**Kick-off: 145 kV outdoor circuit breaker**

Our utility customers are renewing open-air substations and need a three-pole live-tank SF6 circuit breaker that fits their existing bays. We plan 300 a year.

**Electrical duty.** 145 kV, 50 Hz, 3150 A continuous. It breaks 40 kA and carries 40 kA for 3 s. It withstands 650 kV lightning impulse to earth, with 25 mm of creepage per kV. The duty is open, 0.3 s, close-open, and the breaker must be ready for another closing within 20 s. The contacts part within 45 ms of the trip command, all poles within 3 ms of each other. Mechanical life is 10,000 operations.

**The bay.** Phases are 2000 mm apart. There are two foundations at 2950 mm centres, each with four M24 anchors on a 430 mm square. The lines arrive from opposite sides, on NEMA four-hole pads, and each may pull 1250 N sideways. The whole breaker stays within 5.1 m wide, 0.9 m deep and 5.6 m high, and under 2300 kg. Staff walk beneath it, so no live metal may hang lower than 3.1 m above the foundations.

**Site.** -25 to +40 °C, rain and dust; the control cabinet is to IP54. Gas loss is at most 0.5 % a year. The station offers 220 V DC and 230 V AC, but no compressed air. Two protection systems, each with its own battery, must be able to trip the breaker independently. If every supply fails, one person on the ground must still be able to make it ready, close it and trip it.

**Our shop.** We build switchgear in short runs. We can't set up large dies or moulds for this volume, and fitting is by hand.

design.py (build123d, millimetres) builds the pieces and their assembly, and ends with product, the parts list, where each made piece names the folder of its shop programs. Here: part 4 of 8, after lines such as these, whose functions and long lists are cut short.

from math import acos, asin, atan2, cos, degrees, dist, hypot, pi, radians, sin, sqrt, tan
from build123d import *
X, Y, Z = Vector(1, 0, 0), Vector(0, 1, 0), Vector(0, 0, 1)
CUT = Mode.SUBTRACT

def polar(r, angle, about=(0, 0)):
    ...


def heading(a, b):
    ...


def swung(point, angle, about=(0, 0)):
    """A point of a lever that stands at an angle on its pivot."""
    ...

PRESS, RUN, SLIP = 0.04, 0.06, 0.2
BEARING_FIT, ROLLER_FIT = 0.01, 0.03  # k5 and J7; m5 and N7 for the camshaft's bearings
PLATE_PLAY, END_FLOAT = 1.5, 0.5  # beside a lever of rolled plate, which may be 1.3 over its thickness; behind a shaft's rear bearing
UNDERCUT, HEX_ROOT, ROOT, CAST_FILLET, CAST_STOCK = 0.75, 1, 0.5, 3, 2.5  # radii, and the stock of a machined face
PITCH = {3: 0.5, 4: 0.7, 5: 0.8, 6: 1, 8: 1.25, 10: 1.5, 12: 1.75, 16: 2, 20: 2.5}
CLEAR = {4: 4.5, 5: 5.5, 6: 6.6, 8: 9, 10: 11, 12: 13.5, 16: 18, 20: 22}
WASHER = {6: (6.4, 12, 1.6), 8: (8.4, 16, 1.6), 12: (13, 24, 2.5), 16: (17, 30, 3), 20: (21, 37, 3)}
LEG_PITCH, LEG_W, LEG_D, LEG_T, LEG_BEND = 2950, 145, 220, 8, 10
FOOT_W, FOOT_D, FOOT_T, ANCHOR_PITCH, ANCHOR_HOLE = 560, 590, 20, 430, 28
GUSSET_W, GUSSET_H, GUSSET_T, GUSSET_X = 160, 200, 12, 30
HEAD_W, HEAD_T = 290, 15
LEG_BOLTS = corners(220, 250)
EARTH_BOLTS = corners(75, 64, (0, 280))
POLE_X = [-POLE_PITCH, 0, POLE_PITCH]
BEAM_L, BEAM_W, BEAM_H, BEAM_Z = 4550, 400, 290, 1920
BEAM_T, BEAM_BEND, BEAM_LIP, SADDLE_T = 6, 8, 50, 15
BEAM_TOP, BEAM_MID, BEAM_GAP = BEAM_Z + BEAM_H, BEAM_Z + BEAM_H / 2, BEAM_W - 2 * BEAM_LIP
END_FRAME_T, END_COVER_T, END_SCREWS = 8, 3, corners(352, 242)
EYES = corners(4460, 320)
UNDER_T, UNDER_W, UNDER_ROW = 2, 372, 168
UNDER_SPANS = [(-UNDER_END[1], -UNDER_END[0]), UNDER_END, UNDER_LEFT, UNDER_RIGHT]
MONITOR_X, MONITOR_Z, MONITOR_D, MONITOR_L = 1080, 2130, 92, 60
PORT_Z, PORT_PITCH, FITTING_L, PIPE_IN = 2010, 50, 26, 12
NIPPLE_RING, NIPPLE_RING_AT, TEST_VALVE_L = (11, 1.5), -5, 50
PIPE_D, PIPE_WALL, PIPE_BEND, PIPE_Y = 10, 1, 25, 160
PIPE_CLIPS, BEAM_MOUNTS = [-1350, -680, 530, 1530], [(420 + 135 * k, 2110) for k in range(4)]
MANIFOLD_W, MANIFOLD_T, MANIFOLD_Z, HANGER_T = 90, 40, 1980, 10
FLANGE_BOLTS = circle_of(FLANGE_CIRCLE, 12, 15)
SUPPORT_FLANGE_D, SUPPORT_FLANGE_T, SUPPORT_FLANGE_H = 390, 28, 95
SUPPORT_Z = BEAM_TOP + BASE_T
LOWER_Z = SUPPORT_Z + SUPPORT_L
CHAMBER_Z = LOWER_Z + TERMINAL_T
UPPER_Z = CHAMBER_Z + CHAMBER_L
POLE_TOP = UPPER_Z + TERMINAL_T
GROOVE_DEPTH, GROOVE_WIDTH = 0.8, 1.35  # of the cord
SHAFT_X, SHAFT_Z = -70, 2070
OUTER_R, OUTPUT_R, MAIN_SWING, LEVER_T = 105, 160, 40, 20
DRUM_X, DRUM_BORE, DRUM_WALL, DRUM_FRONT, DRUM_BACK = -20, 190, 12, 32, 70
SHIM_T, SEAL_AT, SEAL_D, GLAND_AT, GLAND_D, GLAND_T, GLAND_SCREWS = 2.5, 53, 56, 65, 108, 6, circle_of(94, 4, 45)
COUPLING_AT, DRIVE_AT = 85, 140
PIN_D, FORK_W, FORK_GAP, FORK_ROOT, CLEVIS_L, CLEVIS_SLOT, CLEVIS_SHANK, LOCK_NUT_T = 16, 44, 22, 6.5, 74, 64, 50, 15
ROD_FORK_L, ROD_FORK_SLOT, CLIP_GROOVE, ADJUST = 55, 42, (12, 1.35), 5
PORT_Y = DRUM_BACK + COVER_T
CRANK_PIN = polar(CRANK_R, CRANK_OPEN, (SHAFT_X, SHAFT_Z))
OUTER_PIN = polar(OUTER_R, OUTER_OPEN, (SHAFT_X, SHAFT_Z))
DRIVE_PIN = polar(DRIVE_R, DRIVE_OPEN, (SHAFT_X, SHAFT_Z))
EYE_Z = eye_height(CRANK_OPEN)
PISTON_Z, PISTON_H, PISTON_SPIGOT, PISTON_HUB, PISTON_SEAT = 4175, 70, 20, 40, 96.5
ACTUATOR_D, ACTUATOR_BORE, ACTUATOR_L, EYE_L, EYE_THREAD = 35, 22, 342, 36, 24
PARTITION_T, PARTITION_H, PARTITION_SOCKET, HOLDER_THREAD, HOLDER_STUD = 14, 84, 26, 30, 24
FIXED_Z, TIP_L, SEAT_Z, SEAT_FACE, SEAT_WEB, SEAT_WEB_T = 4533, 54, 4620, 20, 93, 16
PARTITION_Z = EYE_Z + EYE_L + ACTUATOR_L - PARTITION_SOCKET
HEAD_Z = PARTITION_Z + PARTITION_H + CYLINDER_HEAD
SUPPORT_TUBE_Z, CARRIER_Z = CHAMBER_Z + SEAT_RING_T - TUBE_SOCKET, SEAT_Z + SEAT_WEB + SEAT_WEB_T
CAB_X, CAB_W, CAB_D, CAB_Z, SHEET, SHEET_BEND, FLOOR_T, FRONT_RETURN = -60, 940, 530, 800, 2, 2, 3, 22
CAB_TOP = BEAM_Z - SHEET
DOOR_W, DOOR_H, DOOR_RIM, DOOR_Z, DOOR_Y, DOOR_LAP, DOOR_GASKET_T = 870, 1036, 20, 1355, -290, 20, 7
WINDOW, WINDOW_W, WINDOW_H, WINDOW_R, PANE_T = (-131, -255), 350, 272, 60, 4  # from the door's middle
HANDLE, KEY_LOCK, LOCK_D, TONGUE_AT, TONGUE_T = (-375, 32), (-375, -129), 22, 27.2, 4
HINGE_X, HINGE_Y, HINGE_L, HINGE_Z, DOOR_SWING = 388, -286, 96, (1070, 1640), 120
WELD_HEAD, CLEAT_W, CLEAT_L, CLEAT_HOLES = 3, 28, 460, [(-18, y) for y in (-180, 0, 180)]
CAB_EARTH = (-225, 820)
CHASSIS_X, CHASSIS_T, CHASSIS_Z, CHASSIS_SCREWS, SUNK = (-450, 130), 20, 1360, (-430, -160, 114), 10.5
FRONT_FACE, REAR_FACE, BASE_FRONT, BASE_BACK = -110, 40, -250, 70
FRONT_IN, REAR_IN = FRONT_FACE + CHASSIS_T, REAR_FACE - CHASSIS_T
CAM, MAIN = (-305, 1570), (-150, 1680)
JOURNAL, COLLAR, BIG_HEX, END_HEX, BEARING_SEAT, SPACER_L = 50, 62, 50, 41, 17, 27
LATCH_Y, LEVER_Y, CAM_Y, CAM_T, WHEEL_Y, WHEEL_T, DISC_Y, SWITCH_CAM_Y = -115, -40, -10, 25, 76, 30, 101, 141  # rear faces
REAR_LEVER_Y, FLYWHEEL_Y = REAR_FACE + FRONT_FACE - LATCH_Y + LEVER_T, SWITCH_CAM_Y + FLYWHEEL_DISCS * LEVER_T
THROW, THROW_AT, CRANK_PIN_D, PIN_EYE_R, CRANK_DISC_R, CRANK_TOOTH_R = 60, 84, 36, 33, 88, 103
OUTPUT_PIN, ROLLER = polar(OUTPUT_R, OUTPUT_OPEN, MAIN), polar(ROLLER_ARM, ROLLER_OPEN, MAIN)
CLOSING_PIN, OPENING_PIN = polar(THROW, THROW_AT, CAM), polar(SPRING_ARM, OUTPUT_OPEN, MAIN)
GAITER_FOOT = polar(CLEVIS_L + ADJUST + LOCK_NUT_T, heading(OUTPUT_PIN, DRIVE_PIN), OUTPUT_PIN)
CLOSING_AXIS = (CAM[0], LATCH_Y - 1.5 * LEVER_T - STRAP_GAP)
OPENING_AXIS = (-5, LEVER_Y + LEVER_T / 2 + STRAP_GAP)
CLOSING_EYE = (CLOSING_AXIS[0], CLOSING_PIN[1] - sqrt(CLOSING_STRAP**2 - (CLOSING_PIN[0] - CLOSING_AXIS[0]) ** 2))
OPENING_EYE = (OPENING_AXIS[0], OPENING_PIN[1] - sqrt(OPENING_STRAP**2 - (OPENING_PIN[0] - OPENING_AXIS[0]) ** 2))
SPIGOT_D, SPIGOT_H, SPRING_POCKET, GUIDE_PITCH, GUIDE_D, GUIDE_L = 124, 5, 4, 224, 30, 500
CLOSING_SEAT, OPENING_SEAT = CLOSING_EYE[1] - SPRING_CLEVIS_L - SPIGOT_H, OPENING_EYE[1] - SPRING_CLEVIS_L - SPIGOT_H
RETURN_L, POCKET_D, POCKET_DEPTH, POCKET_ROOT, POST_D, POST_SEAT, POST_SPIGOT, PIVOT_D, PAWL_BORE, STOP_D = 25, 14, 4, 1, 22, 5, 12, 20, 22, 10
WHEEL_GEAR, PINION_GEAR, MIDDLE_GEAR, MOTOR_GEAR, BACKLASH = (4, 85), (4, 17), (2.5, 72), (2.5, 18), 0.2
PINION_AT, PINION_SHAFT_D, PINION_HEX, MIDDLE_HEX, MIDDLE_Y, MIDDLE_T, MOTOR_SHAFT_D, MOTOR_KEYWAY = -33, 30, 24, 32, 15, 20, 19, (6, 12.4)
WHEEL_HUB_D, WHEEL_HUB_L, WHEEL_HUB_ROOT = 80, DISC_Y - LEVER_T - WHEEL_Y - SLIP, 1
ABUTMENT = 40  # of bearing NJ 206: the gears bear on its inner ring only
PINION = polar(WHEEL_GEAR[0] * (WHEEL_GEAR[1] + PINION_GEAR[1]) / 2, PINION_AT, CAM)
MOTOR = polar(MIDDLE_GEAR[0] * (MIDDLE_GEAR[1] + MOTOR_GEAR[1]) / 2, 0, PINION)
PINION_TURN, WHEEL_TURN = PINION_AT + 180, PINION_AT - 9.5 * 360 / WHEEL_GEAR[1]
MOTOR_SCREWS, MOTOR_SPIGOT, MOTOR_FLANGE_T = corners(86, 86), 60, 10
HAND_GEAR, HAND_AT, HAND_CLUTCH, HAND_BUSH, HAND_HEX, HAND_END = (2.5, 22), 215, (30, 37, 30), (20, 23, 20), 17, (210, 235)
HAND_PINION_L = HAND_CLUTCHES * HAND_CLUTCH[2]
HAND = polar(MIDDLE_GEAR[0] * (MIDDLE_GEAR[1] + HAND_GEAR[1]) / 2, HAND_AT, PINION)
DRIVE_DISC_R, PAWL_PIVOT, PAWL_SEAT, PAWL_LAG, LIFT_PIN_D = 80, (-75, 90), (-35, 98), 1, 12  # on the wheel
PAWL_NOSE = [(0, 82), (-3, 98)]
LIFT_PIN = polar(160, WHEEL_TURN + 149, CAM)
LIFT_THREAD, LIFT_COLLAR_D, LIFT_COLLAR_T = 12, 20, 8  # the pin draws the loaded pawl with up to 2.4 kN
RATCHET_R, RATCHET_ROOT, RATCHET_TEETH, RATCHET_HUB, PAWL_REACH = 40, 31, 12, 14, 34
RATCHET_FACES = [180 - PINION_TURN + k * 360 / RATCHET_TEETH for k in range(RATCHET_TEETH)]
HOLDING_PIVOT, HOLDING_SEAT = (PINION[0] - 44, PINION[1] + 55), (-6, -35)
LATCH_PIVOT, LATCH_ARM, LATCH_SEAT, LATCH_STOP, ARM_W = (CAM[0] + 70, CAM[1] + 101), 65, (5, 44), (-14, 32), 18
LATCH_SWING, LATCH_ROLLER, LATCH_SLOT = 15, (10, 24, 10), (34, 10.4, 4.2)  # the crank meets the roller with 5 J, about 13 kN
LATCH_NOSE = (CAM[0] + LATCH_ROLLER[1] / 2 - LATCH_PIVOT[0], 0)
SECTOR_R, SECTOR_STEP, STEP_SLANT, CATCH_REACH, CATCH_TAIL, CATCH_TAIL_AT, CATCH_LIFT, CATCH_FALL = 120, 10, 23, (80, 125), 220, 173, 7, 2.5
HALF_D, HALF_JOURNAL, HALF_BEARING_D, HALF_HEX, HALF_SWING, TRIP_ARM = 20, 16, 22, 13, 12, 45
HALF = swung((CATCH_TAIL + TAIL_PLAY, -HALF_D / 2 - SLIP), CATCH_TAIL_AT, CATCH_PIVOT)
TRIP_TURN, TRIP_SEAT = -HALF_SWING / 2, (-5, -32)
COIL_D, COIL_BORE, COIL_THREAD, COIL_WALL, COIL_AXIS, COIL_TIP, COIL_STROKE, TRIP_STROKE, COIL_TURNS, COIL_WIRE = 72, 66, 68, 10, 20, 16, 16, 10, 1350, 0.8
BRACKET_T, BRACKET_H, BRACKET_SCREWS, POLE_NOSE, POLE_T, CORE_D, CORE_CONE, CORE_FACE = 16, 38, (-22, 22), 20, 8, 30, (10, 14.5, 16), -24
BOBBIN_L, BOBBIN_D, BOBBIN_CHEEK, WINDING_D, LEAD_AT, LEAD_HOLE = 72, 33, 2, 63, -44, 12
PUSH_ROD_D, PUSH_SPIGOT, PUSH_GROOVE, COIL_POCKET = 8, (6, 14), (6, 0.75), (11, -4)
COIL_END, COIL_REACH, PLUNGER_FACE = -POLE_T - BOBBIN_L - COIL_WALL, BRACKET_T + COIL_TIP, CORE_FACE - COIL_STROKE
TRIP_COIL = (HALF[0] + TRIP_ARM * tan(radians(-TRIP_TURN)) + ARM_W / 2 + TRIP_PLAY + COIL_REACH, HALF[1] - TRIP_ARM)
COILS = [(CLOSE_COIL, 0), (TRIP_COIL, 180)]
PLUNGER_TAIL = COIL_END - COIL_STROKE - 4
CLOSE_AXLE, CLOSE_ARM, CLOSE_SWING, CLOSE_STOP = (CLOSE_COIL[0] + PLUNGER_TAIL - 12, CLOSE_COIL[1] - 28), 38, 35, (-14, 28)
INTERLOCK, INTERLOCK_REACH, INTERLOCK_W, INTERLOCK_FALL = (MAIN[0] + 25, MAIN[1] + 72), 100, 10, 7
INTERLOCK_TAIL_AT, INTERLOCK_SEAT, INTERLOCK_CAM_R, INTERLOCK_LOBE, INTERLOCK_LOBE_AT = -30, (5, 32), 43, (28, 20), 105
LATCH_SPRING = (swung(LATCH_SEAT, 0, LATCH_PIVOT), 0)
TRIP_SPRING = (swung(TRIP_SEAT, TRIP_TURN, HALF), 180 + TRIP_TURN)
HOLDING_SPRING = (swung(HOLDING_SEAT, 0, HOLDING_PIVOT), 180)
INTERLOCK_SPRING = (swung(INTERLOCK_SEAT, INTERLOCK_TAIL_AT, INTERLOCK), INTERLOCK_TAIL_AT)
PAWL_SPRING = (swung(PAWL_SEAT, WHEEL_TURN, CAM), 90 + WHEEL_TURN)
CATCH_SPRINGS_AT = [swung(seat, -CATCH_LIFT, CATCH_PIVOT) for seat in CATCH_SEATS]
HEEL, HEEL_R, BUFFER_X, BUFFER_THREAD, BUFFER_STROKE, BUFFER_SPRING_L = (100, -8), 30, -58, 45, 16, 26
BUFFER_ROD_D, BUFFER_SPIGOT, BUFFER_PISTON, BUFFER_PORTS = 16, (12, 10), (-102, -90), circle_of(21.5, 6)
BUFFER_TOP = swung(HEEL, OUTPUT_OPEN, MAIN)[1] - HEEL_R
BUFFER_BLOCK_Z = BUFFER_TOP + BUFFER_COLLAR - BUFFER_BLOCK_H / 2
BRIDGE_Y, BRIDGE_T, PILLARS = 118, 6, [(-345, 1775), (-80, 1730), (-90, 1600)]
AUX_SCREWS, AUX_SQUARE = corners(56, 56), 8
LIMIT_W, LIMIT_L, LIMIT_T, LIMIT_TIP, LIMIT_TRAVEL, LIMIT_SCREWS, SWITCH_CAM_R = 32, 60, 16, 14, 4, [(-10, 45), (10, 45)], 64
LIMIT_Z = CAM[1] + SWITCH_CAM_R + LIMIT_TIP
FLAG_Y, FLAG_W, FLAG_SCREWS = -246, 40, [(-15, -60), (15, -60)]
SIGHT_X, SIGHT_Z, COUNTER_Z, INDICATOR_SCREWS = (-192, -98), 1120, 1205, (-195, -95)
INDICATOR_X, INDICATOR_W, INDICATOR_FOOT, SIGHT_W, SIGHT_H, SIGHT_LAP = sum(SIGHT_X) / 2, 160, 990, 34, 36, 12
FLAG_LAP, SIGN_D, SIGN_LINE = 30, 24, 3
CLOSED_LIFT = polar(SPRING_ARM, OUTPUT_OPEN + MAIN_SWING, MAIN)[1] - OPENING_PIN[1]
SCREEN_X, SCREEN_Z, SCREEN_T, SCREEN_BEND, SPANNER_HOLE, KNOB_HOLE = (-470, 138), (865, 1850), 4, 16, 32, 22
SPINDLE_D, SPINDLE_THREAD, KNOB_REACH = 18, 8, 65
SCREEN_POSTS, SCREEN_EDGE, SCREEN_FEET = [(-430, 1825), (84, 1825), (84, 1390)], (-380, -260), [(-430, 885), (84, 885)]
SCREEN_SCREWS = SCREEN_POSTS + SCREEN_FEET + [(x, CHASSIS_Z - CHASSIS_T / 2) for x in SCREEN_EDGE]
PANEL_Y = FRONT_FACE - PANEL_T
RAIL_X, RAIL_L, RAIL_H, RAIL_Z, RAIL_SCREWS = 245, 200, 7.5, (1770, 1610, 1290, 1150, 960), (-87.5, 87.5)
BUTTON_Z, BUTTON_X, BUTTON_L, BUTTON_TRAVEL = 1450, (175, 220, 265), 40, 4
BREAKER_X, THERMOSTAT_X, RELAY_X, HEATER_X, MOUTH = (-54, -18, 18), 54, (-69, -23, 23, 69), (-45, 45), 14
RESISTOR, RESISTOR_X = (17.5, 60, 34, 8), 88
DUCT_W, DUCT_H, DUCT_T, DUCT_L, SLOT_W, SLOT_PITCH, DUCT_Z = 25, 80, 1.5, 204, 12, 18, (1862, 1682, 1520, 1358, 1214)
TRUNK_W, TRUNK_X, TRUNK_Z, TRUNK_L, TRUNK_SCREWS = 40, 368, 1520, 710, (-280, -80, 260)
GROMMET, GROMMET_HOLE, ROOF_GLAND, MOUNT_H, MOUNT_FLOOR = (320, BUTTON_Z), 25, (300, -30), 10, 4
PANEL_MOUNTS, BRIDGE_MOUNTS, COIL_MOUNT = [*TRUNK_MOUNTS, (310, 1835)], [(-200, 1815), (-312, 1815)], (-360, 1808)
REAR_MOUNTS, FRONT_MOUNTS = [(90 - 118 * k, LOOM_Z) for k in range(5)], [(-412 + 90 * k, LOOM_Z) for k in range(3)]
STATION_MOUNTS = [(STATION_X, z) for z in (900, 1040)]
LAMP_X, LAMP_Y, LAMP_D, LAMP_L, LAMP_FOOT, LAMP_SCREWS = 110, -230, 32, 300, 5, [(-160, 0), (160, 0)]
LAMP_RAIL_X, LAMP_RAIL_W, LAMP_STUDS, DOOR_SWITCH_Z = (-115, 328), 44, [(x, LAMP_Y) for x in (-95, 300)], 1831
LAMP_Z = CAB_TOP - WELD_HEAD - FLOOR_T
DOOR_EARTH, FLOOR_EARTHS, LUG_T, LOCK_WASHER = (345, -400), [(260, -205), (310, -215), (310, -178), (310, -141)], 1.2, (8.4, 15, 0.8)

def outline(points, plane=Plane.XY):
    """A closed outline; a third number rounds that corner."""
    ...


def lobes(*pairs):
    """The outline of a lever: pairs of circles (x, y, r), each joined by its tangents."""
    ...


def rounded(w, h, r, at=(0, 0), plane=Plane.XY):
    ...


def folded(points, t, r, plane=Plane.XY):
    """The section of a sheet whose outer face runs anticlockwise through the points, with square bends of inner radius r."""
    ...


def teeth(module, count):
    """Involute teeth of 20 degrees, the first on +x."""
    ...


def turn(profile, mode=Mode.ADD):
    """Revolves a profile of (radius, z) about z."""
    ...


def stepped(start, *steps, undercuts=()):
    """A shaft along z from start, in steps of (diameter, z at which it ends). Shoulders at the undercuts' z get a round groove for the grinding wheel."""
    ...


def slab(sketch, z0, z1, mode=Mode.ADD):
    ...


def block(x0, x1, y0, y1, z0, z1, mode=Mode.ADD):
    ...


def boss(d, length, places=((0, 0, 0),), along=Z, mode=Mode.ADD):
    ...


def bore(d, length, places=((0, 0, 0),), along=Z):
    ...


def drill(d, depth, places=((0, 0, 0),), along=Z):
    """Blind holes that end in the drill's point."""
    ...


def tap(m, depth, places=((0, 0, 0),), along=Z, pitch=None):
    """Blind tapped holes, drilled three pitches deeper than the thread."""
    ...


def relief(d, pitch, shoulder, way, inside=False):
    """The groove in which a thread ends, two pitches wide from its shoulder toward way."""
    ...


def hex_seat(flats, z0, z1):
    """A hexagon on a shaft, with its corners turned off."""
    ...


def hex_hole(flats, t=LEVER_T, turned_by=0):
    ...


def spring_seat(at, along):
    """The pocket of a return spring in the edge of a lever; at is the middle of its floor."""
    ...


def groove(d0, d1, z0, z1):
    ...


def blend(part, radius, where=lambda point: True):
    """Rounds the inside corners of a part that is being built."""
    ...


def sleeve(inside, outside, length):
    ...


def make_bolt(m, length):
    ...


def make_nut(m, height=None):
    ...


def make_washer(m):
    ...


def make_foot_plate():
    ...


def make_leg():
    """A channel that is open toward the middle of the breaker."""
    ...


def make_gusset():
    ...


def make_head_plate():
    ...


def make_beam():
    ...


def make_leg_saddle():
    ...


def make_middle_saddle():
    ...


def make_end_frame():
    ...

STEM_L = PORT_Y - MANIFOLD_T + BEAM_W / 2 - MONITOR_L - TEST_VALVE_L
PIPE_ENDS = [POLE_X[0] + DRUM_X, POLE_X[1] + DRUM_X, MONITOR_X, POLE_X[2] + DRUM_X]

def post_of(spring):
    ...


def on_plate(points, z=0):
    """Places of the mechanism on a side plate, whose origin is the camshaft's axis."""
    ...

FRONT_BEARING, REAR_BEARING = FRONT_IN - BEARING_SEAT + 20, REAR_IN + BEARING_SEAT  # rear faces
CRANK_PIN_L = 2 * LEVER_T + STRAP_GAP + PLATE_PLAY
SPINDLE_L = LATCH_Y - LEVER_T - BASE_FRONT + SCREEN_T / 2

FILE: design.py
def make_trip_spindle():
    """Holds the trip lever or the close lever on its shaft, and carries the knob for working it by hand."""
    with BuildPart() as part:
        stepped(-14, (SPINDLE_THREAD, 0), (SPINDLE_D, SPINDLE_L), (SPINDLE_THREAD, SPINDLE_L + 10))
        relief(SPINDLE_THREAD, PITCH[SPINDLE_THREAD], 0, -1)
        relief(SPINDLE_THREAD, PITCH[SPINDLE_THREAD], SPINDLE_L, 1)
    return part.part


def make_wing_knob():
    with BuildPart() as part:
        boss(SPINDLE_D, 20)
        extrude(rounded(KNOB_REACH, 13, 5, (-KNOB_REACH / 2, 13), Plane.YZ), 5, both=True)
        bore(SPINDLE_THREAD, 14)
    return part.part


def arm(length, angle):
    """A lever's straight arm, turned from +y by the angle."""
    x = ARM_W / 2
    slab(Rot(0, 0, angle) * outline([(x, 0), (x, length, 3), (-x, length, 3), (-x, 0)]), 0, LEVER_T)


def make_trip_lever():
    with BuildPart() as part:
        boss(30, LEVER_T)
        arm(TRIP_ARM + 10, 180)
        blend(part, 3)
        hex_hole(HALF_HEX, turned_by=CATCH_TAIL_AT - 180 - TRIP_TURN)
        spring_seat(TRIP_SEAT, -X)
    return part.part


def make_closing_latch():
    """Its forked nose carries the roller on which the crank's tooth rests."""
    x, end = ARM_W / 2, LATCH_ARM + 9
    with BuildPart() as part:
        boss(34, LEVER_T)
        slab(lobes(((0, 0, 13), (*LATCH_NOSE, LATCH_ROLLER[1] / 2 - 1.5))), 0, LEVER_T)
        slab(outline([(x, 0), (x, end, 3), (-x, end, 3), (-x, 20), (-20, 0)]), 0, LEVER_T)
        blend(part, 3)
        extrude(rounded(*LATCH_SLOT, (LATCH_NOSE[0], LEVER_T / 2), Plane.XZ), ARM_W, both=True, mode=CUT)
        bore(PAWL_BORE, LEVER_T)
        bore(LATCH_ROLLER[0] - ROLLER_FIT, LEVER_T, [LATCH_NOSE])
        spring_seat(LATCH_SEAT, X)
    return part.part


def make_latch_roller():
    return sleeve(LATCH_ROLLER[0] + RUN, *LATCH_ROLLER[1:])


def make_close_axle():
    head, nose = -FRONT_IN - SLIP, LEVER_T - LATCH_Y - SLIP
    with BuildPart() as part:
        stepped(head - 4, (22, head), (HALF_JOURNAL - RUN, -LATCH_Y))
        hex_seat(HALF_HEX, -LATCH_Y, nose)
        tap(SPINDLE_THREAD, 16, [(0, 0, nose)], -Z)
    return part.part


def make_close_spacer():
    return sleeve(HALF_JOURNAL + 0.5, 25, FRONT_FACE - LATCH_Y)


def make_close_lever():
    """Stands behind the close coil's plunger, whose spring pushes it back."""
    with BuildPart() as part:
        boss(30, LEVER_T)
        arm(CLOSE_ARM, 0)
        blend(part, 3)
        hex_hole(HALF_HEX)
    return part.part


def make_interlock_cam():
    """Its lobe holds the interlock up while the breaker is open."""
    (throw, nose), t = INTERLOCK_LOBE, DRIVE_AT - LEVER_T / 2 + LATCH_Y
    with BuildPart() as part:
        slab(lobes(((0, 0, INTERLOCK_CAM_R), (*polar(throw, INTERLOCK_LOBE_AT), nose))), 0, t)
        hex_hole(END_HEX, t)
    return part.part


def make_closing_interlock():
    """A strut that bars the closing latch unless the breaker is open; its heel rides on the interlock cam."""
    half = INTERLOCK_W / 2
    heel = polar(sum(INTERLOCK_LOBE) + half, INTERLOCK_LOBE_AT, (MAIN[0] - INTERLOCK[0], MAIN[1] - INTERLOCK[1]))
    with BuildPart() as part:
        slab(lobes(((0, 0, 17), (*heel, half))), 0, LEVER_T)
        slab(outline([(0, half), (-INTERLOCK_REACH, half), (-INTERLOCK_REACH, -half), (heel[0] - 20, -half), heel]), 0, LEVER_T)
        arm(INTERLOCK_SEAT[1] + 10, INTERLOCK_TAIL_AT)
        blend(part, 3)
        bore(PAWL_BORE, LEVER_T)
        spring_seat(swung(INTERLOCK_SEAT, INTERLOCK_TAIL_AT), Vector(*polar(1, INTERLOCK_TAIL_AT)))
    return part.part


def make_pivot_pin():
    """Stands on the plate's face, z = 0."""
    top = FRONT_FACE - LATCH_Y + LEVER_T + PLATE_PLAY
    with BuildPart() as part:
        stepped(-19, (PIVOT_D + PRESS, 0), (PAWL_BORE - RUN, top), (28, top + 4), undercuts=[0, top])
        chamfer(part.edges().filter_by(GeomType.CIRCLE).sort_by(Axis.Z)[0], 1)
    return part.part


def make_pivot_spacer():
    return sleeve(PAWL_BORE + 0.5, 30, FRONT_FACE - LATCH_Y)


def make_spring_post():
    seat = FRONT_FACE - LATCH_Y + LEVER_T / 2
    with BuildPart() as part:
        stepped(-16, (POST_SPIGOT + PRESS, 0), (POST_D, seat + 10))
        chamfer(part.edges().filter_by(GeomType.CIRCLE).sort_by(Axis.Z)[0], 1)
        bore(POCKET_D, POST_D / 2, [(-POST_SEAT, 0, seat)], -X)
    return part.part


def make_coil_bracket():
    """Its foot looks to +y."""
    with BuildPart() as part:
        block(-COIL_D / 2, COIL_D / 2, COIL_AXIS - BRACKET_H, COIL_AXIS, 0, BRACKET_T)
        bore(POLE_NOSE, BRACKET_T)
        bore(CLEAR[6], BRACKET_H, [(x, COIL_AXIS, BRACKET_T / 2) for x in BRACKET_SCREWS], -Y)
    return part.part


def coil_pole(stroke):
    (small, large, depth), core, face = CORE_CONE, CORE_D / 2, PLUNGER_FACE + stroke
    with BuildPart() as part:
        turn([(0, face), (small, face), (large, face - depth), (core, face - depth), (core, -POLE_T), (0, -POLE_T)])
        stepped(-POLE_T, (COIL_THREAD, 0), (POLE_NOSE, BRACKET_T))
        relief(POLE_NOSE, 1.5, 0, 1)
        bore(PUSH_ROD_D + SLIP, BRACKET_T - face, [(0, 0, face)])
        bore(COIL_POCKET[0], COIL_POCKET[1] - face, [(0, 0, face)])
    return part.part


def make_coil_pole():
    return coil_pole(COIL_STROKE)


def make_trip_coil_pole():
    return coil_pole(TRIP_STROKE)


def make_coil_case():
    """Screws onto the pole, and leads the flux back round the winding."""
    with BuildPart() as part:
        turn([(0, COIL_END), (COIL_D / 2, COIL_END, 3), (COIL_D / 2, -2), (0, -2)])
        bore(BOBBIN_D + SLIP, -COIL_END, along=-Z)
        bore(COIL_BORE, POLE_T + BOBBIN_L, along=-Z)
        bore(COIL_THREAD, POLE_T + 4, along=-Z)
        relief(COIL_THREAD, 1.5, -POLE_T - 4, 1, inside=True)
        bore(LEAD_HOLE, COIL_D, [(0, 0, LEAD_AT)], -Y)
    return part.part


WINDING_Z, WINDING_L = BOBBIN_CHEEK - POLE_T - BOBBIN_L, BOBBIN_L - 2 * BOBBIN_CHEEK


def make_coil_bobbin():
    """Its tube runs on through the case's end, and guides the plunger."""
    with BuildPart() as part:
        stepped(COIL_END, (BOBBIN_D, COIL_END + COIL_WALL), (COIL_BORE - 1, -POLE_T))
        groove(BOBBIN_D, COIL_BORE, WINDING_Z, WINDING_Z + WINDING_L)
        bore(CORE_D + SLIP, -COIL_END, along=-Z)
    return part.part


def make_coil_winding():
    return sleeve(BOBBIN_D + RUN, WINDING_D, WINDING_L)

def make_coil_plunger():
    """Its tail stands out of the case as a push button."""
    (small, large, depth), core = CORE_CONE, CORE_D / 2
    with BuildPart() as part:
        turn([(0, PLUNGER_FACE), (0, PLUNGER_TAIL), (core, PLUNGER_TAIL, 3), (core, PLUNGER_FACE - depth - 1), (large, PLUNGER_FACE - depth), (small, PLUNGER_FACE)])
        drill(PUSH_SPIGOT[0], PUSH_SPIGOT[1] + 2, [(0, 0, PLUNGER_FACE)], -Z)
    return part.part


def make_push_rod():
    r = PUSH_ROD_D / 2
    with BuildPart() as part:
        turn([(0, PLUNGER_FACE), (r, PLUNGER_FACE), (r, COIL_REACH, 3.5), (0, COIL_REACH)])
        boss(PUSH_SPIGOT[0] + PRESS / 2, PUSH_SPIGOT[1], [(0, 0, PLUNGER_FACE)], -Z)
        groove(PUSH_GROOVE[0], PUSH_ROD_D, BRACKET_T, BRACKET_T + PUSH_GROOVE[1])  # for clip DIN 6799 6
    return part.part


def make_charging_wheel():
    hub = WHEEL_HUB_D / 2
    with BuildPart() as part:
        slab(teeth(*WHEEL_GEAR), 0, WHEEL_T)
        turn([(0, -WHEEL_HUB_L), (hub, -WHEEL_HUB_L), (hub, 0, WHEEL_HUB_ROOT), (hub + 5, 0), (hub + 5, 1), (0, 1)])
        bore(JOURNAL + 6, 2 * WHEEL_T, [(0, 0, WHEEL_T)], -Z)
        bore(70, WHEEL_T, [polar(105, a) for a in (45, 190, 260, 335)])
        bore(PIVOT_D, WHEEL_T, [PAWL_PIVOT])
        bore(POST_SPIGOT, WHEEL_T, [post_of((PAWL_SEAT, 90))])
    return part.part


def make_wheel_bush():
    """Its bore is larger by what pressing in takes from it."""
    end, tight = WHEEL_Y - REAR_BEARING - SLIP, 2 * PRESS
    with BuildPart() as part:
        stepped(-4, (JOURNAL + 6 + tight, WHEEL_T), (COLLAR, end))
        bore(JOURNAL + ROLLER_FIT + RUN + tight, end + 4, [(0, 0, -4)])
    return part.part


def make_drive_disc():
    notch = [(*swung(p[:2], WHEEL_TURN + PAWL_LAG), *p[2:]) for p in ((0, 66, 3.2), (0, 90), (-60, 90), (-60, 66))]
    with BuildPart() as part:
        boss(2 * DRIVE_DISC_R, LEVER_T)
        slab(outline(notch), 0, LEVER_T, CUT)
        hex_hole(END_HEX)
    return part.part


def make_drive_pawl():
    on_wheel = [*PAWL_NOSE, (-20, 102), (-55, 102), polar(133, 131), polar(154, 148), polar(154, 150), polar(154, 153), polar(154, 156),
                polar(136, 158), polar(102, 137), (-50, 78)]
    with BuildPart() as part:
        slab(outline([(x - PAWL_PIVOT[0], y - PAWL_PIVOT[1]) for x, y in on_wheel]), 0, LEVER_T)
        boss(38, LEVER_T)
        blend(part, 3)
        bore(PAWL_BORE, LEVER_T)
        spring_seat((PAWL_SEAT[0] - PAWL_PIVOT[0], PAWL_SEAT[1] - PAWL_PIVOT[1]), Y)
    return part.part


def make_switch_cam():
    """The switch's plunger drops into its notch in the last four degrees before the latch, when the crank is past dead centre."""
    r, floor, edge = SWITCH_CAM_R, SWITCH_CAM_R - LIMIT_TRAVEL, 4.5
    with BuildPart() as part:
        boss(2 * r, LEVER_T)
        slab(outline([(edge, floor, 2), (edge, r), (-r, r), (-r, floor)]), 0, LEVER_T, CUT)
        hex_hole(END_HEX)
    return part.part


def make_pinion_shaft():
    back, seat, journal = -WHEEL_Y - 1 + SLIP, -REAR_IN - 16, PINION_SHAFT_D + BEARING_FIT
    with BuildPart() as part:
        stepped(seat, (journal, SLIP - REAR_IN))
        stepped(MIDDLE_T - MIDDLE_Y, (39, -FRONT_IN), (journal, -LATCH_Y))
        hex_seat(PINION_HEX, back, seat)
        hex_seat(MIDDLE_HEX, SLIP - REAR_IN, MIDDLE_T - MIDDLE_Y)
        hex_seat(PINION_HEX, -LATCH_Y, LEVER_T + RATCHET_HUB - LATCH_Y)
        tap(12, 24, [(0, 0, back)])
    return part.part


def keyed_bore(d, width, top, length):
    bore(d, length)
    slab(rounded(top, width, ROOT, (top / 2, 0)), 0, length, CUT)


def make_charging_pinion():
    length = WHEEL_Y + 1 - REAR_IN - 16
    with BuildPart() as part:
        slab(teeth(*PINION_GEAR), 0, WHEEL_T + 2)
        turn([(0, 0), (24, 0), (24, WHEEL_T + 2), (22, WHEEL_T + 2, 1), (22, length - 2), (ABUTMENT / 2, length), (0, length)])
        hex_hole(PINION_HEX, length)
    return part.part


def make_middle_gear():
    hub = REAR_IN - MIDDLE_Y
    with BuildPart() as part:
        slab(teeth(*MIDDLE_GEAR), hub, hub + MIDDLE_T)
        turn([(0, 0), (ABUTMENT / 2, 0), (ABUTMENT / 2, hub, 1), (24, hub), (24, hub + MIDDLE_T), (0, hub + MIDDLE_T)])
        hex_hole(MIDDLE_HEX, hub + MIDDLE_T)
    return part.part


def make_motor_pinion():
    with BuildPart() as part:
        slab(teeth(*MOTOR_GEAR), 0, MIDDLE_T + 2)
        keyed_bore(MOTOR_SHAFT_D + RUN, *MOTOR_KEYWAY, MIDDLE_T + 2)
    return part.part


HAND_COLLAR = 2 * SLIP - REAR_IN + HAND_PINION_L


def make_hand_shaft():
    rear, front, journal = SLIP - REAR_IN, -FRONT_IN - SLIP, HAND_BUSH[0] - RUN
    with BuildPart() as part:
        stepped(-REAR_FACE, (journal, rear), (HAND_CLUTCH[0], HAND_COLLAR), (HAND_CLUTCH[0] + 5, front), (journal, HAND_END[0]), undercuts=[rear, HAND_COLLAR, front])
        hex_seat(HAND_HEX, *HAND_END)  # takes the spanner
    return part.part


def make_hand_pinion():
    with BuildPart() as part:
        slab(teeth(*HAND_GEAR), 0, HAND_PINION_L)
        bore(HAND_CLUTCH[1] - ROLLER_FIT, HAND_PINION_L)  # seat of clutches HFL 3030
    return part.part


def make_ratchet():
    with BuildPart() as part:
        slab(outline([p for a in RATCHET_FACES for p in ((*polar(RATCHET_ROOT, a), 2.8), polar(RATCHET_R, a), polar(RATCHET_R, a + 3))]), 0, LEVER_T)
        boss(44, LEVER_T + RATCHET_HUB)
        blend(part, 2)
        hex_hole(PINION_HEX, LEVER_T + RATCHET_HUB)
        bore(6, 22, [(0, 0, LEVER_T + RATCHET_HUB / 2)], Y)
    return part.part


def make_holding_pawl():
    x, y = PINION[0] - PAWL_REACH - HOLDING_PIVOT[0], PINION[1] - HOLDING_PIVOT[1]
    with BuildPart() as part:
        boss(34, LEVER_T)
        slab(outline([(-10, 0), (-10, y + 0.3, 3), (x, y + 0.3), (6, y + 22), (10, 0)]), 0, LEVER_T)
        blend(part, 3)
        bore(PAWL_BORE, LEVER_T)
        spring_seat(HOLDING_SEAT, -X)
    return part.part


def make_motor_case():
    """A right-angle gearmotor; its flange's face is z = 0."""
    with BuildPart() as part:
        slab(rounded(108, 108, 10), -MOTOR_FLANGE_T, 0)
        stepped(-70, (84, 0), (MOTOR_SPIGOT - RUN, 4))
        slab(rounded(92, 92, 12), -160, -70)
        boss(104, 235, [(46, 0, -115)], X)
        boss(90, 25, [(281, 0, -115)], X)
        block(190, 250, 45, 80, -145, -85)
        bore(25.1, 24, [(0, 0, 4)], -Z)
        bore(CLEAR[8], MOTOR_FLANGE_T, MOTOR_SCREWS, -Z)
    return part.part


MOTOR_SEAT = REAR_FACE - MIDDLE_Y - 1


def make_motor_shaft():
    end = MOTOR_SEAT + MIDDLE_T + 2 - SLIP
    with BuildPart() as part:
        stepped(-20, (25, MOTOR_SEAT), (MOTOR_SHAFT_D, end))
        block(0, 12, -3, 3, MOTOR_SEAT + 2, end - 2)
        bore(6, 18, [(0, 0, end)], -Z)
    return part.part


def make_bridge():
    with BuildPart() as part:
        shape = [(-365, 1655), (-110, 1580), (-68, 1580), (-58, 1748), (-185, 1830), (-365, 1830)]
        slab(outline([(x - CAM[0], z - CAM[1], 12) for x, z in shape]), 0, BRIDGE_T)
        bore(CLEAR[10], BRIDGE_T, on_plate(PILLARS))
        bore(14, BRIDGE_T, on_plate([MAIN]))
        bore(5, BRIDGE_T, on_plate([swung(p, 0, MAIN) for p in AUX_SCREWS] + BRIDGE_MOUNTS))
        bore(4, BRIDGE_T, on_plate([swung(p, 0, (CAM[0], LIMIT_Z)) for p in LIMIT_SCREWS]))
        bore(LIFT_THREAD + SLIP, BRIDGE_T, on_plate([LIFT_PIN]))
    return part.part


PILLAR_L = BRIDGE_Y - BRIDGE_T - REAR_FACE


def make_pillar():
    with BuildPart() as part:
        stepped(-16, (10, 0), (20, PILLAR_L))
        relief(10, PITCH[10], 0, -1)
        tap(10, 18, [(0, 0, PILLAR_L)], -Z)
    return part.part


def make_lifting_pin():
    with BuildPart() as part:
        stepped(-BRIDGE_T - 14, (LIFT_THREAD, 0), (LIFT_COLLAR_D, LIFT_COLLAR_T), (LIFT_PIN_D, 29), undercuts=[0, LIFT_COLLAR_T])
    return part.part


def make_auxiliary_case():
    with BuildPart() as part:
        slab(rounded(70, 70, 6), 0, 5)
        boss(46, 101)
        for k in range(6):
            slab(rounded(44, 64, 8), 12 + 15 * k, 25 + 15 * k)
        bore(16.1, 30)
        bore(CLEAR[5], 5, AUX_SCREWS)
    return part.part


def make_auxiliary_rotor():
    half = AUX_SQUARE / 2 + 0.03
    with BuildPart() as part:
        boss(16, 29.5, [(0, 0, 0.5)])
        block(-half, half, -half, half, 0, 16, CUT)
    return part.part


def make_limit_case():
    with BuildPart() as part:
        slab(rounded(LIMIT_W, LIMIT_L, 3, (0, LIMIT_L / 2)), -LIMIT_T, 0)
        bore(8.1, 20, [(0, 0, -LIMIT_T / 2)], Y)
        bore(CLEAR[4], LIMIT_T, LIMIT_SCREWS, -Z)
    return part.part


def make_limit_plunger():
    with BuildPart() as part:
        turn([(0, 0), (4, 0, 3.5), (4, 32), (0, 32)])
    return part.part


def flag(axis, seat, x, top, signs):
    """A strip under a spring plate, bent up behind the indicator plate and pierced with a sign for each state; origin under the plate's middle."""
    u, v, half = x - axis[0], FLAG_Y - axis[1], FLAG_W / 2
    with BuildPart() as part:
        section = folded([(v, top - seat + CHASSIS_T), (v, -SHEET), (v + 15, -SHEET)], SHEET, SHEET_BEND, Plane.YZ.offset(u))
        extrude(section, half, both=True)
        block(u - half, u + half, v + 15, -45, -SHEET, 0)
        block(min(u, -30), max(u, 30), -75, -45, -SHEET, 0)
        bore(CLEAR[5], SHEET, FLAG_SCREWS, -Z)
        extrude(Plane((u, v, SIGHT_Z - seat + CHASSIS_T), x_dir=X, z_dir=-Y) * signs, SHEET, both=True, mode=CUT)
    return part.part


def make_charged_flag():
    """Close coils show while the spring is charged, and open ones wherever it rests discharged."""
    with BuildSketch() as signs:
        with GridLocations(0, 2 * SIGN_LINE, 1, 4):
            SlotOverall(SIGN_D, SIGN_LINE)
        with Locations((0, 2 * THROW - 26)), GridLocations(0, 5 * SIGN_LINE, 1, 6):
            SlotOverall(SIGN_D, SIGN_LINE, rotation=30)
    return flag(CLOSING_AXIS, CLOSING_SEAT, SIGHT_X[0], SIGHT_Z + 2 * THROW + FLAG_LAP, signs.sketch)


def make_position_flag():
    """The round sign for open and the bar for closed show whole only in the last 6 of the flag's travel; between them it is blank."""
    with BuildSketch() as signs:
        Circle(SIGN_D / 2)
        with Locations((0, -CLOSED_LIFT)):
            SlotOverall(SIGN_D, 2 * SIGN_LINE, rotation=90)
    return flag(OPENING_AXIS, OPENING_SEAT, SIGHT_X[1], SIGHT_Z + FLAG_LAP, signs.sketch)


def make_indicator_plate():
    """Origin between its two sight holes."""
    top = CHASSIS_Z - SIGHT_Z
    with BuildPart() as part:
        slab(rounded(INDICATOR_W, CHASSIS_Z - INDICATOR_FOOT, 6, (0, (CHASSIS_Z + INDICATOR_FOOT) / 2 - SIGHT_Z)), 0, SHEET)
        for x in SIGHT_X:
            slab(rounded(SIGHT_W, SIGHT_H, 5, (x - INDICATOR_X, 0)), 0, SHEET, CUT)
        block(-22.6, 22.6, COUNTER_Z - SIGHT_Z - 11.1, COUNTER_Z - SIGHT_Z + 11.1, 0, SHEET, CUT)
        bore(CLEAR[6], SHEET, [(x - INDICATOR_X, top - CHASSIS_T / 2) for x in INDICATOR_SCREWS])
    return part.part


def make_sight_pane():
    """Keeps fingers from the flags."""
    with BuildPart() as part:
        slab(rounded(SIGHT_X[1] - SIGHT_X[0] + SIGHT_W + 2 * SIGHT_LAP, SIGHT_H + 2 * SIGHT_LAP, 6), 0, PANE_T)
    return part.part


def make_guard_screen():
    """Keeps hands from the mechanism and its springs when the door is open; its inner face is y = 0."""
    (x0, x1), depth = SCREEN_X, PANEL_Y - BASE_FRONT - 5
    indicator = rounded(INDICATOR_W + 4, CHASSIS_Z - INDICATOR_FOOT + 4, 8, (INDICATOR_X, (CHASSIS_Z + INDICATOR_FOOT) / 2), Plane.XZ)
    with BuildPart() as part:
        slab(folded([(x0, -SCREEN_T), (x1, -SCREEN_T), (x1, depth)], SCREEN_T, SCREEN_BEND), *SCREEN_Z)
        extrude(indicator, SCREEN_T, mode=CUT)
        extrude(rounded(KNOB_HOLE, 36, 9, (HALF[0], SCREEN_Z[1]), Plane.XZ), SCREEN_T, mode=CUT)
        extrude(rounded(90, 24, 10, (depth, DUCT_Z[-1]), Plane.YZ.offset(x1)), -SCREEN_T, mode=CUT)  # for the counter's lead
        for d, places in ((CLEAR[6] + 1, SCREEN_SCREWS), (SPANNER_HOLE, [HAND]), (KNOB_HOLE, [CLOSE_AXLE])):
            bore(d, SCREEN_T, [(x, 0, z) for x, z in places], -Y)
    return part.part


def make_screen_post():
    length = FRONT_FACE - BASE_FRONT
    with BuildPart() as part:
        stepped(-16, (8, 0), (16, length))
        relief(8, PITCH[8], 0, -1)
        tap(6, 14, [(0, 0, length)], -Z)
    return part.part


def make_screen_foot():
    hole = SCREEN_FEET[0][1] - CAB_Z - FLOOR_T
    with BuildPart() as part:
        extrude(folded([(0, hole + 12), (0, 0), (CLEAT_W, 0)], FLOOR_T, 4, Plane.YZ), 15, both=True)
        bore(6, FLOOR_T, [(0, 0, hole)], Y)
    return part.part


def make_blind_grommet():
    r = SPANNER_HOLE / 2
    with BuildPart() as part:
        turn([(0, 0), (r - 4, 0), (r - 4, -SCREEN_T - 3), (r - 1, -SCREEN_T - 3), (r + 1.5, -SCREEN_T), (r, -SCREEN_T), (r, 0), (r + 4, 0), (r + 4, 3, 2), (0, 3)])
    return part.part


# Places


def front(at, y, angle=0):
    """At (x, z) and depth y, with the piece's z toward the viewer."""
    return Pos(at[0], y, at[1]) * Rot(90, 0, 0) * Rot(0, 0, angle)


def rear(at, y, angle=0):
    return Pos(at[0], y, at[1]) * Rot(-90, 0, 0) * Rot(0, 0, -angle)


def sideways(side, x, y, z):
    return Pos(x, y, z) * Rot(0, 0, 90 * side) * Rot(90, 0, 0)


def down(x, y, z):
    return Pos(x, y, z) * Rot(180, 0, 0)


def aimed(at, y, angle, along=0):
    """At (x, z), with the piece's z pointing at an angle as seen from the front."""
    return Pos(at[0], y, at[1]) * Rot(0, 90 - angle, 0) * Pos(0, 0, along)


def upright(points, z):
    return [Pos(*p, z) for p in points]


def hanging(points, z):
    return [down(*p, z) for p in points]


def in_groove(ring):
    """An O-ring in its groove under z = 0."""
    return Pos(0, 0, -GROOVE_DEPTH * ring[1] / 2)


def locked(places, lock):
    """The set screw in each of the pieces that stand at the places."""
    d, z, _, length = lock
    return each(places, [sideways(-1, -d / 2 - length, 0, z)])


def each(outer, inner):
    return [a * b for a in outer for b in inner]


def poles(*places):
    return each([Pos(x, 0, 0) for x in POLE_X], places)


def copies(piece, places):
    return [place * piece for place in places]


def names(piece, last, first=1):
    return [f"{piece}-{k}" for k in range(first, last + 1)]


def share(k, *pieces):
    """The copies of the k-th pole or side; a piece is a name, or a name and how many each has."""
    pairs = [(p, 1) if isinstance(p, str) else p for p in pieces]
    return [name for piece, count in pairs for name in names(piece, k * count, (k - 1) * count + 1)]


def put(what, way=None, travel=0, *further, **more):
    """A step of the order: what comes from that way, or along a path of such moves."""
    step, moves = {"put": [what] if isinstance(what, str) else what, **more}, (way, travel, *further)
    if further:
        step["path"] = [list(v * t) for v, t in zip(moves[::2], moves[1::2])]
    elif way is not None:
        step.update({"from": list(way), "travel": travel})
    return step


def thread(d, a, b, pitch=None, male=True):
    ends = [[0, 0, p] if isinstance(p, (int, float)) else list(p) for p in (a, b)]
    return {"male": male, "d": d, "pitch": pitch or PITCH[d], "from": ends[0], "to": ends[1]}


def tapped(d, a, b, pitch=None):
    return thread(d, a, b, pitch, False)


def pivot(name, on, at, y, moves=None, **more):
    """A hinge that counts anticlockwise as seen from the front."""
    return {"name": name, "type": "hinge", "on": on, "moves": moves or name, "at": [at[0], y, at[1]], "axis": [0, -1, 0], **more}


def slide(name, on, at, axis, travel, **more):
    return {"name": name, "type": "slide", "on": on, "moves": name, "at": list(at), "axis": list(axis), "range": travel, **more}


def pinned(a, b, at, y):
    return {"between": [a, b], "at": [at[0], y, at[1]], "axis": [0, -1, 0]}


def stop(joint, at, *between):
    return {"joint": joint, "at": at, "between": list(between)}


def seated(copy, place, body, z, other, other_z):
    """A spring that lies along a place's z, between two bodies."""
    return {"copy": copy, "from": [body, list((place * Pos(0, 0, z)).position)], "to": [other, list((place * Pos(0, 0, other_z)).position)]}


if __name__ == "__main__":
    sides, three = (-1, 1), (1, 2, 3)
    legs = [Pos(-LEG_PITCH / 2, 0, 0) * Rot(0, 0, 180), Pos(LEG_PITCH / 2, 0, 0)]
    earths = each(legs, [sideways(1, LEG_W / 2, y, z) for y, z in EARTH_BOLTS])
    beam_ends = [sideways(s, s * BEAM_L / 2, 0, BEAM_MID) for s in sides]
    phase_covers = poles(front((SHAFT_X, SHAFT_Z), -BEAM_W / 2))
    shaft, washer = (SHAFT_X, SHAFT_Z), WASHER[16][2]
    housing_cover = front((DRUM_X, SHAFT_Z), DRUM_BACK)
    manifold = front((MONITOR_X, MANIFOLD_Z), PORT_Y)
    ports = [rear((x + s * PORT_PITCH / 2, PORT_Z), PORT_Y) for x in PIPE_ENDS for s in sides]
    manifold_plug = manifold * sideways(1, MANIFOLD_W / 2, PORT_Z - MANIFOLD_Z, MANIFOLD_T / 2 + 2)
    filling_valve = manifold * front((0, MANIFOLD_T / 2), 0)
    stem, test_valve, monitor = [front((MONITOR_X, MONITOR_Z), PORT_Y - MANIFOLD_T - ahead) for ahead in (0, STEM_L, STEM_L + TEST_VALVE_L)]
    unions = each(ports[1:-1], [Pos(0, 0, FITTING_L)])
    port_faces = [*each([*ports, filling_valve, monitor], [down(0, 0, 0)]), stem, test_valve * down(0, 0, 0)]
    frame_nuts = [*each(legs, hanging(LEG_BOLTS, BEAM_Z - HEAD_T)), *hanging(EYES, BEAM_TOP - BEAM_T)]
    bottom_covers = [Pos(span[0], 0, BEAM_Z - UNDER_T) for span in UNDER_SPANS]
    pipe_starts = [Pos(x + PORT_PITCH / 2, PIPE_Y, PORT_Z) for x in PIPE_ENDS]
    glands = poles(front(shaft, -GLAND_AT))
    support_ends, chamber_ends = poles(Pos(0, 0, SUPPORT_Z), down(0, 0, LOWER_Z)), poles(Pos(0, 0, CHAMBER_Z), down(0, 0, UPPER_Z))
    base_bolts, top_bolts = upright(FLANGE_BOLTS, SUPPORT_Z + SUPPORT_FLANGE_T), upright(FLANGE_BOLTS, POLE_TOP)
    middle_bolts = hanging(FLANGE_BOLTS, LOWER_Z - SUPPORT_FLANGE_T)
    pistons, heads, contact_seats, pole_tops = [poles(Pos(0, 0, z)) for z in (PISTON_Z, HEAD_Z, SEAT_Z, POLE_TOP)]
    support_tubes, actuators, partitions = [poles(Pos(0, 0, z)) for z in (SUPPORT_TUBE_Z, EYE_Z + EYE_L, PARTITION_Z)]
    rod_way, drive_way = heading(CRANK_PIN, (0, EYE_Z)), heading(OUTPUT_PIN, DRIVE_PIN)
    rod_forks = poles(aimed(CRANK_PIN, 0, rod_way), aimed((0, EYE_Z), 0, rod_way + 180))
    outer_pins = [(x + OUTER_PIN[0], OUTER_PIN[1]) for x in POLE_X]
    rod_starts = [aimed(outer_pins[k], -COUPLING_AT, way) for k, way in ((0, 0), (2, 180), (1, 180), (1, 0))]
    drive_ends = [aimed(OUTPUT_PIN, -DRIVE_AT, drive_way), aimed(DRIVE_PIN, -DRIVE_AT, drive_way + 180)]
    gaiter = Pos(GAITER_FOOT[0], -DRIVE_AT, CAB_TOP)
    spring_eyes = [(CLOSING_EYE, CLOSING_AXIS[1]), (OPENING_EYE, OPENING_AXIS[1])]
    spring_plates = [Pos(*CLOSING_AXIS, CLOSING_SEAT), Pos(*OPENING_AXIS, OPENING_SEAT)]
    lock_nuts = [*each(rod_starts, [Pos(0, 0, CLEVIS_L + ADJUST) * Rot(0, 0, 30)]), *each(drive_ends, [Pos(0, 0, CLEVIS_L + ADJUST)])]
    spring_clevises = [aimed(*eye, -90) for eye in spring_eyes]
    draw_nuts, tie_z = each(spring_plates, [down(0, 0, -CHASSIS_T)]), CHASSIS_Z - GUIDE_L - 2 * CHASSIS_T
    pins = [*poles(rear(CRANK_PIN, 0) * Rot(180, 0, 0)), *poles(rear((0, EYE_Z), 0)), *[rear(p, -COUPLING_AT) for p in outer_pins],
            rear(OUTPUT_PIN, -DRIVE_AT), rear(DRIVE_PIN, -DRIVE_AT), *[rear(*eye) for eye in spring_eyes]]
    crank_pins = [front(CLOSING_PIN, LATCH_Y, heading(CLOSING_PIN, CLOSING_EYE)), rear(OPENING_PIN, LEVER_Y - LEVER_T, heading(OPENING_PIN, OPENING_EYE))]
    shaft_ends = [*[front((x + SHAFT_X, SHAFT_Z), -(COUPLING_AT if x else DRIVE_AT) - LEVER_T / 2) for x in POLE_X],
                  front(MAIN, -DRIVE_AT - LEVER_T / 2), rear(CAM, FLYWHEEL_Y), rear(PINION, WHEEL_Y + 1), *each(crank_pins, [Pos(0, 0, CRANK_PIN_L)])]
    valve_seats = [Pos(0, 0, PISTON_Z + PISTON_H), Pos(0, 0, PARTITION_Z + PARTITION_T)]
    pole_bearings, cover_bearings = poles(front(shaft, -DRUM_FRONT)), poles(rear(shaft, LEVER_T / 2 + SHIM_T))
    small_bearings = [front(PINION, FRONT_IN), rear(PINION, REAR_IN)]
    cam_bearings, main_bearings = [[front(at, y) for y in (FRONT_BEARING, REAR_BEARING)] for at in (CAM, MAIN)]
    pivots = [front(LATCH_PIVOT, FRONT_FACE), front(HOLDING_PIVOT, FRONT_FACE), rear(swung(PAWL_PIVOT, WHEEL_TURN, CAM), WHEEL_Y), front(INTERLOCK, FRONT_FACE)]
    returns = [(s, LATCH_Y - LEVER_T / 2) for s in (LATCH_SPRING, HOLDING_SPRING, TRIP_SPRING, INTERLOCK_SPRING)]
    posts = [front(post_of(s), FRONT_FACE, s[1]) for s, _ in returns] + [rear(post_of(s), y, s[1]) for s, y in ((PAWL_SPRING, WHEEL_Y), (TRIP_SPRING, REAR_FACE))]
    returns += [(PAWL_SPRING, DISC_Y - LEVER_T / 2), (TRIP_SPRING, REAR_LEVER_Y - LEVER_T / 2)]
    coils = [*[aimed(at, FRONT_FACE - COIL_AXIS, way) for at, way in COILS], aimed(TRIP_COIL, REAR_FACE + COIL_AXIS, 180) * Rot(0, 0, 180)]
    coil_cases = [*coils[:2], coils[2] * Rot(0, 0, -90)]
    buffer = Pos(BUFFER_X, -DRIVE_AT, BUFFER_TOP)
    small_ends = [rear(HALF, REAR_LEVER_Y), front(MOTOR, MIDDLE_Y - MIDDLE_T - 1), buffer * down(0, 0, BUFFER_PISTON[0] - 3)]
    spindles = [front(at, LATCH_Y - LEVER_T) for at in (HALF, CLOSE_AXLE)]
    catch_springs = [aimed(at, LEVER_Y - LEVER_T / 2, 90) for at in CATCH_SPRINGS_AT]
    latch_nose, screen_y = front(swung(LATCH_NOSE, 0, LATCH_PIVOT), LATCH_Y), BASE_FRONT - SCREEN_T
    buffer_block, limit = front((BUFFER_X, BUFFER_BLOCK_Z), FRONT_FACE), front((CAM[0], LIMIT_Z), BRIDGE_Y)
    door = front((CAB_X, DOOR_Z), DOOR_Y)
    locks = [door * Pos(*HANDLE), door * Pos(*KEY_LOCK)]
    hinges = [Pos(HINGE_X, HINGE_Y, z) for z in HINGE_Z]
    walls = [sideways(s, CAB_X + s * CAB_W / 2, 0, DOOR_Z) for s in sides]
    screen_screws = [front(p, screen_y) for p in SCREEN_SCREWS]
    cab_earth = sideways(1, CAB_X - CAB_W / 2, *CAB_EARTH)
    rails = [front((RAIL_X, z), PANEL_Y) for z in RAIL_Z]
    buttons = [front((x, BUTTON_Z), PANEL_Y) for x in BUTTON_X]
    ducts, trunk = [front((RAIL_X, z), PANEL_Y) for z in DUCT_Z], front((TRUNK_X, TRUNK_Z), PANEL_Y, 90)
    mounts = [*[rear(p, FRONT_FACE, 90) for p in PANEL_MOUNTS], *[rear(p, REAR_FACE, 180) for p in REAR_MOUNTS], *[rear(p, BRIDGE_Y, -90) for p in BRIDGE_MOUNTS],
              *[front(p, FRONT_FACE) for p in FRONT_MOUNTS], front(COIL_MOUNT, FRONT_FACE, -90), *[front(p, BEAM_W / 2 - BEAM_T) for p in BEAM_MOUNTS]]
    station_mounts = [front(p, PANEL_Y, 90) for p in STATION_MOUNTS]
    mount_screws, station_screws = [each(row, [Pos(0, 0, MOUNT_FLOOR)]) for row in (mounts, station_mounts)]

    bonds = [door * down(*DOOR_EARTH, -SHEET), *upright(FLOOR_EARTHS, CAB_Z + FLOOR_T)]
    breakers, thermostats, relays, heaters = [[rails[k] * Pos(x, 0, RAIL_H) for x in row] for k, row in ((0, BREAKER_X), (0, [THERMOSTAT_X]), (1, RELAY_X), (4, HEATER_X))]
    strips = each(rails[2:4], [Pos(0, 0, RAIL_H)])
    resistors = [rails[k] * Pos(side * RESISTOR_X, 0, RAIL_H) for k, side in ((2, -1), (2, 1), (3, 1))]
    lamp, door_switch = down(LAMP_X, LAMP_Y, LAMP_Z), Pos(LAMP_RAIL_X[1] - FLOOR_T, DOOR_Y + SHEET + LIMIT_TIP, DOOR_SWITCH_Z) * Rot(0, 90, 0)
    limit_plunger, door_plunger = [case * rear((0, -LIMIT_T / 2), -LIMIT_TIP - out) for case, out in ((limit, LIMIT_TRAVEL), (door_switch, 0))]

    assembly = Compound(children=[
        *copies(make_foot_plate(), legs),  # Foot plate
        *copies(make_leg(), each(legs, [Pos(0, 0, FOOT_T)])),  # Leg
        *copies(make_gusset(), each(legs, [sideways(s, GUSSET_X - s * GUSSET_T / 2, s * LEG_D / 2, FOOT_T) for s in sides])),  # Gusset
        *copies(make_head_plate(), each(legs, [Pos(0, 0, BEAM_Z - HEAD_T)])),  # Head plate
        *copies(make_washer(12), [*earths, cab_earth * down(0, 0, 0)]),  # Earth washer
        *copies(make_bolt(12, 35), each(earths, [Pos(0, 0, WASHER[12][2])])),  # Earth bolt
        *copies(make_nut(12), [*each(earths, [down(0, 0, -LEG_T)]), cab_earth * down(0, 0, -WASHER[12][2])]),  # Earth nut
        Pos(0, 0, BEAM_Z) * make_beam(),  # Beam-1
        *copies(make_leg_saddle(), each(legs, [Pos(0, 0, BEAM_Z)])),  # Leg saddle
        Pos(0, 0, BEAM_Z) * make_middle_saddle(),  # Middle saddle-1
        *copies(make_end_frame(), each(beam_ends, [Pos(0, 0, -END_FRAME_T)])),  # End frame
